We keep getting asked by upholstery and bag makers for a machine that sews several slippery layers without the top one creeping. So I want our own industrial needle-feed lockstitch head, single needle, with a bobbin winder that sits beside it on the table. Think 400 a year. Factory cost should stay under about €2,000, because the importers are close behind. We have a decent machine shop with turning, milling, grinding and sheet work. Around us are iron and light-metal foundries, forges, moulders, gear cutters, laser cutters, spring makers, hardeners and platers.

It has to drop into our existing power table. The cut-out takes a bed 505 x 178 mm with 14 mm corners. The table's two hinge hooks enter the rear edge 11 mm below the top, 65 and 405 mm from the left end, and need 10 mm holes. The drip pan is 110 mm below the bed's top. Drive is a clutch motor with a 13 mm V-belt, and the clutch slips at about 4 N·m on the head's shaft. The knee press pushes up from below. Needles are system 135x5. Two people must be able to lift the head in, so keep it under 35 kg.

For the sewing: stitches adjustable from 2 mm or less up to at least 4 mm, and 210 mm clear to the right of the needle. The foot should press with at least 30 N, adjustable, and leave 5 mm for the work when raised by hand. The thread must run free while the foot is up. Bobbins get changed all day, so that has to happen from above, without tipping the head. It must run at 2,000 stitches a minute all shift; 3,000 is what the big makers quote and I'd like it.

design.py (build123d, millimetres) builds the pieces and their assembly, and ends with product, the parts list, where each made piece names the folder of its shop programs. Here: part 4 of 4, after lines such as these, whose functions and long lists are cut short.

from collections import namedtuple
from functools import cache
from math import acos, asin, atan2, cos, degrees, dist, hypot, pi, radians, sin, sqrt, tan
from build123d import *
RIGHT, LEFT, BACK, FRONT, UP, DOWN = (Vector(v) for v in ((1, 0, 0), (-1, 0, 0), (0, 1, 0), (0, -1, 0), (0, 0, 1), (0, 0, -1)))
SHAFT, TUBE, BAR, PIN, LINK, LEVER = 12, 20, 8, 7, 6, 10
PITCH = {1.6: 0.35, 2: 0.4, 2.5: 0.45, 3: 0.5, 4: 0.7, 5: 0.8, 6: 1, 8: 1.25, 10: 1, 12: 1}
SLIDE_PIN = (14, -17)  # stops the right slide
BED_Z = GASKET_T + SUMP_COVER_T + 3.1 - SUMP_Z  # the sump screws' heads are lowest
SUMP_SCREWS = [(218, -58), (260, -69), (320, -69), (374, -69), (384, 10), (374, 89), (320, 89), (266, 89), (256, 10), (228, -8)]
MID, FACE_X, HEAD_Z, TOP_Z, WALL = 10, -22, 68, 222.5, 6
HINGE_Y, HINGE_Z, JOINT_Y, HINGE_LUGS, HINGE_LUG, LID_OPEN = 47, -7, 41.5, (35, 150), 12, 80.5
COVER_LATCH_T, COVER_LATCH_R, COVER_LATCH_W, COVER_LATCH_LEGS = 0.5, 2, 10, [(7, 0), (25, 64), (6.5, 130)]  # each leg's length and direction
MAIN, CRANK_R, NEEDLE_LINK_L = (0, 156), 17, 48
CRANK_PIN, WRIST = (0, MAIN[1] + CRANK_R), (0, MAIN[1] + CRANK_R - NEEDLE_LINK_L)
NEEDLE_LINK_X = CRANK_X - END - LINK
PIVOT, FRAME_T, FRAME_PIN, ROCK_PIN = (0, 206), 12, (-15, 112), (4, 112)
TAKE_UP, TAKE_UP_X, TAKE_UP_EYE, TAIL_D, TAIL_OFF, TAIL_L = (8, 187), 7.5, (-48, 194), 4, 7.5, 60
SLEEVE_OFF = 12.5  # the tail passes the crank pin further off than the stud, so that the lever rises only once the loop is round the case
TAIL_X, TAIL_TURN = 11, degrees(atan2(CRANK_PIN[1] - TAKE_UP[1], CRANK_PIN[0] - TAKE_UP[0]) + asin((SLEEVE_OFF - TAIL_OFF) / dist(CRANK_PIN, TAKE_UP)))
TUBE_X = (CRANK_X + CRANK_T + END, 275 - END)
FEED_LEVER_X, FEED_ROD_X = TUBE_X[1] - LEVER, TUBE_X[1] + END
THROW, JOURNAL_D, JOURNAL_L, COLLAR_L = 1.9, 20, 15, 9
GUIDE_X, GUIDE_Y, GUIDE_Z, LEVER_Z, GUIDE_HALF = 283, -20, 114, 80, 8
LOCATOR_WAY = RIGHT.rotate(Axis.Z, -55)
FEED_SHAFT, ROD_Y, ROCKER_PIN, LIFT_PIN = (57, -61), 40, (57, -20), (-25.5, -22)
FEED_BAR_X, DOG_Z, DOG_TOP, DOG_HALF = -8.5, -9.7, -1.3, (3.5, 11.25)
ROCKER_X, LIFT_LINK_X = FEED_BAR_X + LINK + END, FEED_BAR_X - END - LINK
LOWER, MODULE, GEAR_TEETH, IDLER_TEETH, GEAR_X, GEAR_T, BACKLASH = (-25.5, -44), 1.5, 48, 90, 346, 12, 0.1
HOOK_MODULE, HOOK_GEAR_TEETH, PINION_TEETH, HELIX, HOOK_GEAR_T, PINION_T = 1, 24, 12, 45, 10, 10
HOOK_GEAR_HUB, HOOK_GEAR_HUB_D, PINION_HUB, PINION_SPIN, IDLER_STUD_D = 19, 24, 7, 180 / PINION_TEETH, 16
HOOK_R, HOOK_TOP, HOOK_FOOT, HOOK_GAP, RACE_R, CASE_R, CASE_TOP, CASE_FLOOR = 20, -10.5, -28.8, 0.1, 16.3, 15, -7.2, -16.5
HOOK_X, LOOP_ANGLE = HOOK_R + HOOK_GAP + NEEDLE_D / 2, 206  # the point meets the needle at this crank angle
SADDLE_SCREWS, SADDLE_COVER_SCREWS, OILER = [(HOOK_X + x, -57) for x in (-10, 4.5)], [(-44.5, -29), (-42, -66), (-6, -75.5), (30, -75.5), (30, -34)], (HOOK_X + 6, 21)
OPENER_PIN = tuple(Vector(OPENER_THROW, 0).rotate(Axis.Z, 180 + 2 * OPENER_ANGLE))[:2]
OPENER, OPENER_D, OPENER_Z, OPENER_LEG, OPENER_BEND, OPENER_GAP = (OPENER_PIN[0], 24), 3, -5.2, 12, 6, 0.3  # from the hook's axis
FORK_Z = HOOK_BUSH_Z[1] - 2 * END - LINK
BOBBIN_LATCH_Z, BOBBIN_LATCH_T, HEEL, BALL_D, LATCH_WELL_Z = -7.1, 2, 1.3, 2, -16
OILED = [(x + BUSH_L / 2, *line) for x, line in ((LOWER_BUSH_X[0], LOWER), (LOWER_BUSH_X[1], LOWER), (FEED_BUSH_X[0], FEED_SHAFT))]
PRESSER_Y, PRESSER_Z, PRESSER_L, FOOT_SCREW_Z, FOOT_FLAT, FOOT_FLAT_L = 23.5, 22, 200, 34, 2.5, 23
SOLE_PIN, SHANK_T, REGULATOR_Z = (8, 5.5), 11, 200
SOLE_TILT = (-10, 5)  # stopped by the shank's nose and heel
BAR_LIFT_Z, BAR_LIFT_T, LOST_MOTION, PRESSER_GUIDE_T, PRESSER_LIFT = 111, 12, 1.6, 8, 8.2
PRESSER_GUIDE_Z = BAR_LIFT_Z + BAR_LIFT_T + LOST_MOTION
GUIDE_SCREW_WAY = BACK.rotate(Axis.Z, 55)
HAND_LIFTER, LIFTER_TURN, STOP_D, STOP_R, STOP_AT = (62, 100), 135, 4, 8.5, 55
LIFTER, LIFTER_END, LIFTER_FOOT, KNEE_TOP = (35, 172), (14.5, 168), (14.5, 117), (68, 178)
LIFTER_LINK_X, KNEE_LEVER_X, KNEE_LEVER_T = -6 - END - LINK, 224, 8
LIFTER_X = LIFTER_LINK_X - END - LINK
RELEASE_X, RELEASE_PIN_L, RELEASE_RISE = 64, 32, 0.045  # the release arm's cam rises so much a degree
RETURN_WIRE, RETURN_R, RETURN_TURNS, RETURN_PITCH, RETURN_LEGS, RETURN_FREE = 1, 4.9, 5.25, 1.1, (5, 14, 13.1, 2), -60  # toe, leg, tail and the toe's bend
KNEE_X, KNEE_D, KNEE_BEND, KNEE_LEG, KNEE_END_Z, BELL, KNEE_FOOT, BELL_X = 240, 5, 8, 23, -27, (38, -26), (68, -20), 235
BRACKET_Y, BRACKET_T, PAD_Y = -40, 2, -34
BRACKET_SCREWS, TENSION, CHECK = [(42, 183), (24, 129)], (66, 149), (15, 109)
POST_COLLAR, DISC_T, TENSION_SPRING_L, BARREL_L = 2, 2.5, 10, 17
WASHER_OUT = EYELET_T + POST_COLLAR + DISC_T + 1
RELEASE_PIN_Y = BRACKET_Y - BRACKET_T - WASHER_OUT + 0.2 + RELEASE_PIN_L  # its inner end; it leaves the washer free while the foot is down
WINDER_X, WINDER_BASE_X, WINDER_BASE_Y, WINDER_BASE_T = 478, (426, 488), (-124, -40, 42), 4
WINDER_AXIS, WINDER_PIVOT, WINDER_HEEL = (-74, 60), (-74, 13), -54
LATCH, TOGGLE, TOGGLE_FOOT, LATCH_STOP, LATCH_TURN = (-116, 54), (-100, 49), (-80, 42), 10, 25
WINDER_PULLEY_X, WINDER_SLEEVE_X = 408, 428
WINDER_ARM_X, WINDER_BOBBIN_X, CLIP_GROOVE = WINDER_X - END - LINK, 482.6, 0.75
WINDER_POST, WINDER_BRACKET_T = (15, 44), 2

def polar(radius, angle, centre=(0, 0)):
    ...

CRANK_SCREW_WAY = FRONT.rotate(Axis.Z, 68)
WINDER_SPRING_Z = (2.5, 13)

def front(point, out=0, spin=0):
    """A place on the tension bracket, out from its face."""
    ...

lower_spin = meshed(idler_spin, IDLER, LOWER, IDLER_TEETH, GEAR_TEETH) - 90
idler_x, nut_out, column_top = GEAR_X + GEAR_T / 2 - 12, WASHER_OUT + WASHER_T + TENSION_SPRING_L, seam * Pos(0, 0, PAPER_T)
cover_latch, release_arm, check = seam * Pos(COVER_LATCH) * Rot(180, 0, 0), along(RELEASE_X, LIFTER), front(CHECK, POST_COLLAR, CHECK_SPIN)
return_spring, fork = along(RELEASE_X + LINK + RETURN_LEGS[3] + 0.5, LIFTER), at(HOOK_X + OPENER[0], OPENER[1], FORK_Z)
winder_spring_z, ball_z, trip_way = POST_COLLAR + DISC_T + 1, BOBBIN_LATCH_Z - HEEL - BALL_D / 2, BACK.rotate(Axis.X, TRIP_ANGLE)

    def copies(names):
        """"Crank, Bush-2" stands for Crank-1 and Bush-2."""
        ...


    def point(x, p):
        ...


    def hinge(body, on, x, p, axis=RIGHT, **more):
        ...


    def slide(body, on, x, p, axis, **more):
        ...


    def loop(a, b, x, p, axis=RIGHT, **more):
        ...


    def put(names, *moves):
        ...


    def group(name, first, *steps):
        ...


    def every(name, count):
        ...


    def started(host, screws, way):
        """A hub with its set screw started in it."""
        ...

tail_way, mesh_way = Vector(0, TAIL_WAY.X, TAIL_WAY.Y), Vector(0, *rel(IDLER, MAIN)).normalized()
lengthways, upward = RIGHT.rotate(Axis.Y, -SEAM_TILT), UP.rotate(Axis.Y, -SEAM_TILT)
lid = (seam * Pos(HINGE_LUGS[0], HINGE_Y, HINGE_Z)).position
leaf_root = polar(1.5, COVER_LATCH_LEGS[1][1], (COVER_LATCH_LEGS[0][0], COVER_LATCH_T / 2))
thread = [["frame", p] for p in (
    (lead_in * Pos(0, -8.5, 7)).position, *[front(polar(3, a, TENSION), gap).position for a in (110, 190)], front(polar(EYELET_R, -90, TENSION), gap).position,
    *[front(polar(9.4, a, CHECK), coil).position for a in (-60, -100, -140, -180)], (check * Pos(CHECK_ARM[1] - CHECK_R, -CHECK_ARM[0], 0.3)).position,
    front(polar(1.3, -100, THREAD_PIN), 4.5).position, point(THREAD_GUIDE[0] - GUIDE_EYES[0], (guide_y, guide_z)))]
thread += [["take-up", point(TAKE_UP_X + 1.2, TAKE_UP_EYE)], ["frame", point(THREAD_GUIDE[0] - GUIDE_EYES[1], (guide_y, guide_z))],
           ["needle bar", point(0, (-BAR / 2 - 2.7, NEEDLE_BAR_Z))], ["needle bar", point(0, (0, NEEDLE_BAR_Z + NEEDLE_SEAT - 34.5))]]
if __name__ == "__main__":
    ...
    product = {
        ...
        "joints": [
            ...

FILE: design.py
            hinge("guide shaft", "handwheel", GUIDE_X, (0, MAIN[1] - THROW)),
            slide("upper guide", "guide shaft", GUIDE_X, (GUIDE_Y, GUIDE_Z), UP), slide("lower guide", "guide shaft", GUIDE_X, (GUIDE_Y, LEVER_Z), UP),
            hinge("rock shaft", "frame", FEED_LEVER_X, MAIN), hinge("rocking link", "rock shaft", TUBE_X[0] - 3, ROCK_PIN), hinge("needle frame", "frame", 0, PIVOT),
            hinge("needle link", "handwheel", NEEDLE_LINK_X + 3, CRANK_PIN), slide("needle bar", "needle frame", 0, WRIST, UP),
            hinge("take-up", "frame", TAIL_X, TAKE_UP), slide("sleeve", "take-up", TAIL_X, polar(SLEEVE_OFF, TAIL_TURN + 90, CRANK_PIN), tail_way),
            hinge("feed rod", "rock shaft", FEED_ROD_X + 3, (ROD_Y, MAIN[1])), hinge("feed shaft", "frame", ROCKER_X, FEED_SHAFT),
            hinge("feed bar", "feed shaft", FEED_BAR_X + 3, ROCKER_PIN), hinge("lift link", "lower shaft", LIFT_LINK_X + 3, (LOWER[0], LOWER[1] - THROW)),
            slide("bar lift", "frame", 0, (PRESSER_Y, BAR_LIFT_Z + 6), UP, range=[0, PRESSER_LIFT + LOST_MOTION]), slide("presser", "bar lift", 0, (PRESSER_Y, BAR_LIFT_Z + 6), UP, range=[-LOST_MOTION, PRESSER_LIFT]),
            hinge("sole", "presser", 0, SOLE_PIN, range=SOLE_TILT, after={"hand lifter": LIFTER_TURN}, holds_by="load"),
            hinge("hand lifter", "frame", 0, HAND_LIFTER, range=[0, LIFTER_TURN], holds_by=copies("Hand lifter, Bar lift")),
            hinge("lifter shaft", "frame", 50, LIFTER), hinge("lifter link", "lifter shaft", LIFTER_X + 3, LIFTER_END),
            hinge("knee rod", "lifter shaft", KNEE_LEVER_X + 4, KNEE_TOP), hinge("bell crank", "frame", BELL_X - 3, BELL, LEFT),  # it follows the bar lift, or raises it when the table's knee press pushes
            hinge("pressure", "frame", 0, (PRESSER_Y, TOP_Z - 5), UP, type="screw", pitch=PITCH[12], range=[-9 * 360, 23 * 360], comes_out=True),
            hinge("tension", "frame", TENSION[0], (BRACKET_Y - 20, TENSION[1]), FRONT, type="screw", pitch=PITCH[5], range=[-4 * 360, 14 * 360], comes_out=True),
            slide("release pin", "frame", TENSION[0], (BRACKET_Y, TENSION[1]), FRONT, range=[0, 1.5]), slide("release", "frame", TENSION[0], (BRACKET_Y - BRACKET_T - WASHER_OUT, TENSION[1]), FRONT, range=[0, 1.3]),
            hinge("winder tension", "frame", WINDER_BOBBIN_X + 20, WINDER_POST, type="screw", pitch=PITCH[5], range=[-4 * 360, 14 * 360], comes_out=True),
            hinge("top cover", "frame", lid.X, (lid.Y, lid.Z - BED_Z), -lengthways, range=[0, LID_OPEN], holds_by=copies("Cover latch, Arm")),  # open, its weight lies beyond the hinge and keeps it on its ears
            slide("left slide", "frame", -50, (0, 0), LEFT, range=[0, 100], comes_out=True, holds_by=copies("Left slide, Slide plunger")),
            slide("right slide", "frame", 50, (0, 0), RIGHT, range=[0, 43.5 - SLIDE_PIN[0]], holds_by=copies("Right slide, Slide plunger-2")),
            hinge("opener", "frame", HOOK_X + OPENER[0], (OPENER[1], LOWER[1]), UP), hinge("case", "frame", HOOK_X, (0, HOOK_TOP), UP, range=[0, 3.5], holds_by="load"),  # the race drags it back
            hinge("bobbin", "case", HOOK_X, (0, CASE_FLOOR), UP), slide("latch ball", "case", HOOK_X, (0, ball_z), UP, range=[-0.5, 0]),
            hinge("bobbin latch", "case", HOOK_X, (0, BOBBIN_LATCH_Z), BACK, range=[0, 162], after={"right slide": 43.5 - SLIDE_PIN[0]}, holds_by=copies("Bobbin latch, Latch ball")),
            hinge("winder latch", "frame", WINDER_X + 9, LATCH, LEFT, range=[0, LATCH_TURN]), hinge("winder link", "winder latch", WINDER_X + 3, TOGGLE),
            hinge("winder arm", "frame", WINDER_ARM_X + 3, WINDER_PIVOT), hinge("winder", "winder arm", WINDER_SLEEVE_X, WINDER_AXIS)],
        "loops": [
            loop("upper guide", "regulator", GUIDE_X + 13, (GUIDE_Y, GUIDE_Z)), loop("lower guide", "rock shaft", FEED_LEVER_X + 5, (GUIDE_Y, LEVER_Z)),
            loop("rocking link", "needle frame", TUBE_X[0] - 3, FRAME_PIN), loop("needle link", "needle bar", NEEDLE_LINK_X + 3, WRIST), loop("sleeve", "handwheel", TAIL_X, CRANK_PIN),
            loop("feed rod", "feed shaft", FEED_ROD_X + 3, (ROD_Y, FEED_SHAFT[1])), loop("lift link", "feed bar", LIFT_LINK_X + 3, LIFT_PIN),
            loop("opener", "hook", HOOK_X + OPENER_PIN[0], (OPENER_PIN[1], FORK_Z + 4), UP, type="slot", along=BACK),
            loop("lifter link", "bar lift", LIFTER_LINK_X + 3, LIFTER_FOOT), loop("knee rod", "bell crank", BELL_X - 3, KNEE_FOOT), loop("winder link", "winder arm", WINDER_ARM_X + 3, TOGGLE_FOOT)],
        "couples": [
            {"follows": "idler", "drive": "handwheel", "ratio": -GEAR_TEETH / IDLER_TEETH, "between": copies("Idler, Shaft gear")},
            {"follows": "lower shaft", "drive": "idler", "ratio": -IDLER_TEETH / GEAR_TEETH, "between": copies("Shaft gear-2, Idler")},
            {"follows": "hook", "drive": "lower shaft", "ratio": -HOOK_GEAR_TEETH / PINION_TEETH, "between": copies("Pinion, Hook gear")},
            {"follows": "regulator", "drive": "stitch knob", "ratio": PITCH[8] / 360, "between": copies("Regulating shaft, Stitch knob")}],
        "followers": [{"joint": joint, "between": copies(names), "toward": way} for joint, names, way in (
            ("bar lift", "Bar lift, Hand lifter", -1), ("presser", "Sole, Feed dog, Throat plate", -1), ("release pin", "Release pin, Release arm", -1),
            ("release", "Release washer, Release pin, Tension disc-2", -1), ("case", "Bobbin case, Opener, Throat plate", -1), ("latch ball", "Latch ball, Bobbin latch", 1))]
        + [{"joint": "cover latch", "between": ["cover latch", "Arm-1"], "toward": -1}],
        "limbs": [{"name": "cover latch", "of": "Cover latch-1", "box": [[-COVER_LATCH_W, 0, leaf_root[1]], [COVER_LATCH_W, 30, 30]], "at": (cover_latch * Pos(0, *leaf_root)).position, "axis": lengthways, "range": [0, 9]}],
        "stops": [{"joint": "hand lifter", "at": a, "between": copies("Hand lifter, Lifter stop pin")} for a in (0, LIFTER_TURN)]
        + [{"joint": "winder latch", "at": a, "between": copies("Winder latch, Latch stop pin")} for a in (0, LATCH_TURN)]
        + [{"joint": "sole", "at": a, "between": copies("Sole, Foot shank")} for a in SOLE_TILT]
        + [{"joint": "top cover", "at": a, "between": copies("Top cover, Arm")} for a in (0, LID_OPEN)],
        "springs": [
            {"copy": "Presser spring-1", "from": ["presser", point(0, (PRESSER_Y, PRESSER_GUIDE_Z + PRESSER_GUIDE_T))], "to": ["pressure", point(0, (PRESSER_Y, REGULATOR_Z))]},
            {"copy": "Tension spring-1", "from": ["release", front(TENSION, nut_out - TENSION_SPRING_L).position], "to": ["tension", front(TENSION, nut_out).position]},
            {"copy": "Tension spring-2", "from": ["frame", point(WINDER_BOBBIN_X + winder_spring_z, WINDER_POST)], "to": ["winder tension", point(WINDER_BOBBIN_X + winder_spring_z + TENSION_SPRING_L, WINDER_POST)]},
            {"copy": "Latch spring-1", "from": ["case", point(HOOK_X, (0, LATCH_WELL_Z))], "to": ["latch ball", point(HOOK_X, (0, ball_z - BALL_D / 2))]},
            {"copy": "Return spring-1", "from": ["frame", (return_spring * Pos(RETURN_R, RETURN_LEGS[2], RETURN_TURNS * RETURN_PITCH)).position],
             "to": ["lifter shaft", (return_spring * Pos(-RETURN_LEGS[1], -RETURN_R, -RETURN_LEGS[0])).position]},
            {"copy": "Winder spring-1", **{end: [body, point(WINDER_ARM_X + LINK / 2, (WINDER_HEEL, z))] for end, body, z in zip(("from", "to"), ("frame", "winder arm"), WINDER_SPRING_Z)}}],
        "cables": [{"d": 0.5, "finish": "white paint", "through": [[*p, (Vector(b[1]) - Vector(a[1])).normalized()] for p in (a, b)]} for a, b in zip(thread, thread[1:])],
        "order": [
            group("knee rod", "Knee lever", put("Knee rod", RIGHT * 20), put("Rod nut", LEFT * 10)),
            started("Connection", "Connection screw", RIGHT), started("Shaft gear", "Gear screw-2", BACK), started("Release arm", "Release arm screw", UP),
            started("Bar clamp", "Bar clamp screw", LEFT), started("Presser guide", "Presser guide screw", GUIDE_SCREW_WAY),
            group("knob", "Stitch knob", put("Lock pad", RIGHT * 15), put("Lock screw", UP * 25)),
            group("feed lever", "Feed lever", put("Lever screw-2", UP * 20), put("Guide-2", RIGHT * 15), put("Feed rod", RIGHT * 10), put("Pivot screw-2", RIGHT * 20)),
            group("needle lever", "Needle lever", put("Lever screw", BACK * 20), put("Rocking link", LEFT * 10), put("Pivot screw", LEFT * 20)),
            group("hollow shaft", "Hollow shaft", put("Bush-8", LEFT * 25), put("Bush-9", RIGHT * 25)),

            group("eccentric", "Eccentric", put("Eccentric screw", DOWN * 20), put("Eccentric strap", LEFT * 20), put("Strap screw", BACK * 30)),
            group("idler", "Idler", put("Idler bush", LEFT * 25)),
            group("crank", "Crank", put("Crank screw", DOWN * 25), put("Crank screw-2", Vector(0, CRANK_SCREW_WAY.X, CRANK_SCREW_WAY.Y) * 25), put("Crank pin screw", UP * 15)),
            group("crank pin", "Crank pin", put("Crank wick", LEFT * 15)), group("hook shaft", "Hook shaft", put("Hook wick", UP * 45)),
            group("top cover", "Top cover", put("Cover latch", -upward * 30), put("Cover latch screw", -upward * 40)),
            group("take-up", "Take-up lever", put("Take-up tail", tail_way * 25), put("Take-up sleeve", tail_way * 50)),
            group("needle frame", "Needle frame", put("Frame pin", LEFT * 45)),
            group("lifter shaft", "Lifter shaft", put("Lifter lever", LEFT * 10), put("Cross pin", UP * 20)),
            group("foot", "Foot shank", put("Sole", DOWN * 15), put("Sole pin", LEFT * 20)),
            group("tension", "Tension bracket", put("Tension eyelet", FRONT * 10), put("Post, Post-2, Spring stop pin, Thread pin", FRONT * 12), put("Post nut, Post nut-2", BACK * 10),
                  *[put(n, FRONT * 35) for n in ("Check spring", "Barrel", "Thumb nut-2", "Tension disc", "Tension disc-2", "Release washer", "Tension spring", "Thumb nut")], put("Release pin", BACK * 15)),
            group("head", "Arm", put("Rock bush", LEFT * 100), put("Rock bush-2", RIGHT * 25, DOWN * 190), put("Bush-7", RIGHT * 30), put("@knee rod", BACK * 80), put("Main wick", UP * 60),
                  put("@Release arm", UP * 90) | {"turn": {"at": point(RELEASE_X, (RELEASE_PIN_Y - 1, TENSION[1])), "axis": DOWN, "angle": 25}}, put("Return spring", RIGHT * 8, FRONT * 8, UP * 60),
                  put("@Connection", BACK * 30, DOWN * 140), put("Regulating shaft", UP * 150), put("Regulator pin", DOWN * 150), put("@knob", UP * 90), put("Locating screw", LOCATOR_WAY * 30),
                  put("Guide", LEFT * 11, DOWN * 140), put("@feed lever", DOWN * 15, FRONT * 11, DOWN * 180), put("@needle lever", LEFT * 80), put("@hollow shaft", LEFT * 310),
                  put("@eccentric", BACK * 7, RIGHT * 35, DOWN * 190), put("Guide shaft", DOWN * 180), put("@Shaft gear", DOWN * 210), put("Upper shaft", RIGHT * 380), put("Gear screw", DOWN * 160),
                  put("@idler", mesh_way * 5, DOWN * 140), put("Idler stud", RIGHT * 55), put("Idler clip", DOWN * 80), put("@crank", LEFT * 70), put("Needle link", LEFT * 55),
                  put("@take-up", Vector(0, 26, -35), LEFT * 50), put("@crank pin", LEFT * 65), put("Stud-2", LEFT * 80), put("Bar lift", FRONT * 26, LEFT * 45), put("@Presser guide", FRONT * 12, LEFT * 45),
                  put("Presser spring", LEFT * 40), put("Presser regulator", UP * 30), put("Presser bar", DOWN * 170), put("Lifter link", LEFT * 25), put("Pivot screw-13", LEFT * 25),
                  put("@lifter shaft", LEFT * 295), put("Cross pin-2, Cross pin-3", UP * 60), put("Pivot screw-7", LEFT * 25), put("@Bar clamp", LEFT * 55), put("@needle frame", LEFT * 65), put("Stud", LEFT * 65),
                  put("Frame keeper", LEFT * 25), put("Keeper screw", LEFT * 25),
                  put("Stud screw, Stud screw-2", BACK * 60), put("Needle bar", DOWN * 130), put("Needle", DOWN * 15), put("Needle screw", RIGHT * 10),
                  put("Bar eyelet", FRONT * 10), put("Bar eyelet screw", FRONT * 15), put("@foot", DOWN * 30), put("Foot screw", BACK * 20),
                  put("Hand lifter", BACK * 40), put("Lifter stop pin", LEFT * 45), put("Pivot screw-6", LEFT * 40)),
            started("Pinion", "Pinion screw-2", BACK.rotate(Axis.Z, PINION_SPIN)), started("Opener fork", "Fork screw", RIGHT),
            group("hook", "Hook", put("Hook screw", RIGHT.rotate(Axis.Z, PINION_SPIN) * 25), put("Hook screw-2", BACK.rotate(Axis.Z, PINION_SPIN) * 25)),
            started("Shaft gear-2", "Gear screw-4", UP.rotate(Axis.X, lower_spin)), started("Feed arm", "Lever screw-3", DOWN),
            group("case", "Bobbin case", put("Latch spring", UP * 20), put("Latch ball", UP * 15), put("Bobbin", UP * 20), put("Bobbin latch", UP * 10), put("Latch pin", FRONT * 20),
                  put("Case spring", UP * 10), put("Case screw, Case screw-2", UP * 10)),
            group("hook unit", "Saddle", put("Hook bush-2", UP * 12, RIGHT * 25), put("Hook bush", UP * 35), put("Oiler", UP * 25), put("Hook gear", RIGHT * 30), put("@Pinion", BACK * 4, RIGHT * 30),
                  put("@Opener fork", RIGHT * 25), put("@hook shaft", UP * 55), put("Pinion screw", RIGHT.rotate(Axis.Z, PINION_SPIN) * 25), put("@hook", UP * 25),
                  put("@case", UP * 15), put("Retainer", UP * 15), put(every("Retainer screw", 3), UP * 15), put("Opener", UP * 75), put("Saddle gasket", RIGHT * 20), put("Saddle cover", RIGHT * 20),
                  put(every("Saddle cover screw", len(SADDLE_COVER_SCREWS)), RIGHT * 20), put("Hook gear screw", FRONT * 20), put("Hook gear screw-2", UP * 45)),
            group("feed", "Feed bar", put("Feed rocker", RIGHT * 10), put("Lever screw-4", DOWN * 15), put("Pivot screw-4", LEFT * 20), put("Lift link", LEFT * 10), put("Pivot screw-5", LEFT * 20),
                  put("Eccentric-2", LEFT * 25), put("Eccentric screw-2", DOWN * 15), put("Lift ring", RIGHT * 15)),
            group("winder", "Winder base", put("Winder frame", UP * 10), put("Winder frame screw, Winder frame screw-2", DOWN * 15), put("Winder spring", UP * 10),
                  put("Winder arm", UP * 70), put("Pivot screw-9", LEFT * 20), put("Winder sleeve", LEFT * 20), put("Winder link", RIGHT * 15), put("Pivot screw-12", LEFT * 20),
                  put("Winder spindle", RIGHT * 90), put("Spindle clip", UP * 15), put("Winder pulley", LEFT * 25), put("Winder pulley screw", UP * 60), put("Bobbin-2", RIGHT * 25),
                  put("Winder latch", FRONT * 60), put("Latch stop pin, Pivot screw-10", RIGHT * 20), put("Pivot screw-11", LEFT * 20), put("Trip screw", trip_way * 17, RIGHT * 20),
                  put("Winder bracket", UP * 10), put(every("Winder bracket screw", 2), UP * 60), put("Post-3", RIGHT * 12), put("Post nut-3", LEFT * 10),
                  *[put(n, RIGHT * 35) for n in ("Tension disc-3", "Tension disc-4", "Tension spring-2", "Thumb nut-3")]),
            put("Bed"), put("Bush, Bush-3", LEFT * 25, DOWN * 60), put("Bush-2, Bush-5, Bush-6", RIGHT * 25, DOWN * 60), put("Bush-4", RIGHT * 40), put("Oil gauge", UP * 85), put(every("Bush wick", len(OILED)), DOWN * 50),
            put("@hook unit", DOWN * 90), put("Saddle screw, Saddle screw-2", DOWN * 90), put("@feed", DOWN * 90), put("@Shaft gear-2", DOWN * 90),
            put("Lower shaft", RIGHT * 450), put("Gear screw-3", BACK.rotate(Axis.X, lower_spin) * 50), put("Shaft plug", RIGHT * 20), put("@Feed arm", DOWN * 50), put("Feed shaft", LEFT * 390), put("Feed dog", UP * 15), put("Dog screw, Dog screw-2", UP * 20),
            put("Throat plate, Front plate", UP * 10), put(every("Plate screw", 6), UP * 15), put(every("Arm dowel", 2), UP * 15),
            put("@head", UP * 90), put("Arm bolt, Arm bolt-2, Arm bolt-3, Arm bolt-4", DOWN * 110), put("Pivot screw-3", RIGHT * 20, DOWN * 50),
            put("Jam nut", DOWN * 17, BACK * 8, DOWN * 70), put("Swivel", DOWN * 15, BACK * 8, DOWN * 70), put("Bell crank", LEFT * 40, DOWN * 3, FRONT * 24.5, DOWN * 90), put("Pivot screw-8", LEFT * 20, DOWN * 90),
            put("Gasket", DOWN * 10), put("Sump cover", DOWN * 10), put(every("Sump screw", len(SUMP_SCREWS)), DOWN * 15), put(every("Oil plug", 2), BACK * 30),
            put("Left slide", LEFT * 105), put("Right slide", RIGHT * 88, UP * 20), put("Slide pin", UP * 10), put("Slide plunger, Slide plunger-2", DOWN * 100), put("@Handwheel", RIGHT * 60),
            put("Thread guide", FRONT * 60), put("Guide screw", FRONT * 60), put("Spacer, Spacer-2", FRONT * 60), put("@tension", FRONT * 60), put("Bracket screw, Bracket screw-2", FRONT * 60),
            put("Head cover", LEFT * 90), put("Head cover screw, Head cover screw-2", LEFT * 95), put("@top cover", BACK * 3, upward * 70), put("Hinge pin", lengthways * -26, BACK * 60), put("Hinge pin-2", lengthways * 26, BACK * 60),
            *[put(n, upward * 70) for n in ("Cover gasket", "Column cover", "Spacer-3", "Lead-in eyelet", "Eyelet screw, Cover screw, Cover end screw")], put("@winder", RIGHT * 60)],
        "spec": {"grams": 29500, "hot": dict.fromkeys(copies(every("Bush wick", len(OILED)) + ", Main wick, Crank wick, Hook wick"), 45),  # as warm as the bearings that they oil
                 "loads": [{"joint": "handwheel", "newton_metres": 4}, {"joint": "hand lifter", "newtons": 100}],
                 "work": [{"drive": "hand lifter", "by": "finger", "out": "bar lift", "travel": 7 + LOST_MOTION}, {"drive": "handwheel", "by": "hand", "out": "needle bar", "travel": 2 * CRANK_R}]},
        "show": [{"move": {"hand lifter": LIFTER_TURN}, "seconds": 0.7}, {"move": {"hand lifter": 0}, "seconds": 0.7}, {"move": {"handwheel": 1440, "winder": 1440}, "seconds": 4.6, "steady": True}]}
    product["order"].insert(0, group("Handwheel", "Handwheel", put("Handwheel screw", DOWN * 60), put("Handwheel screw-2", BACK * 60)))
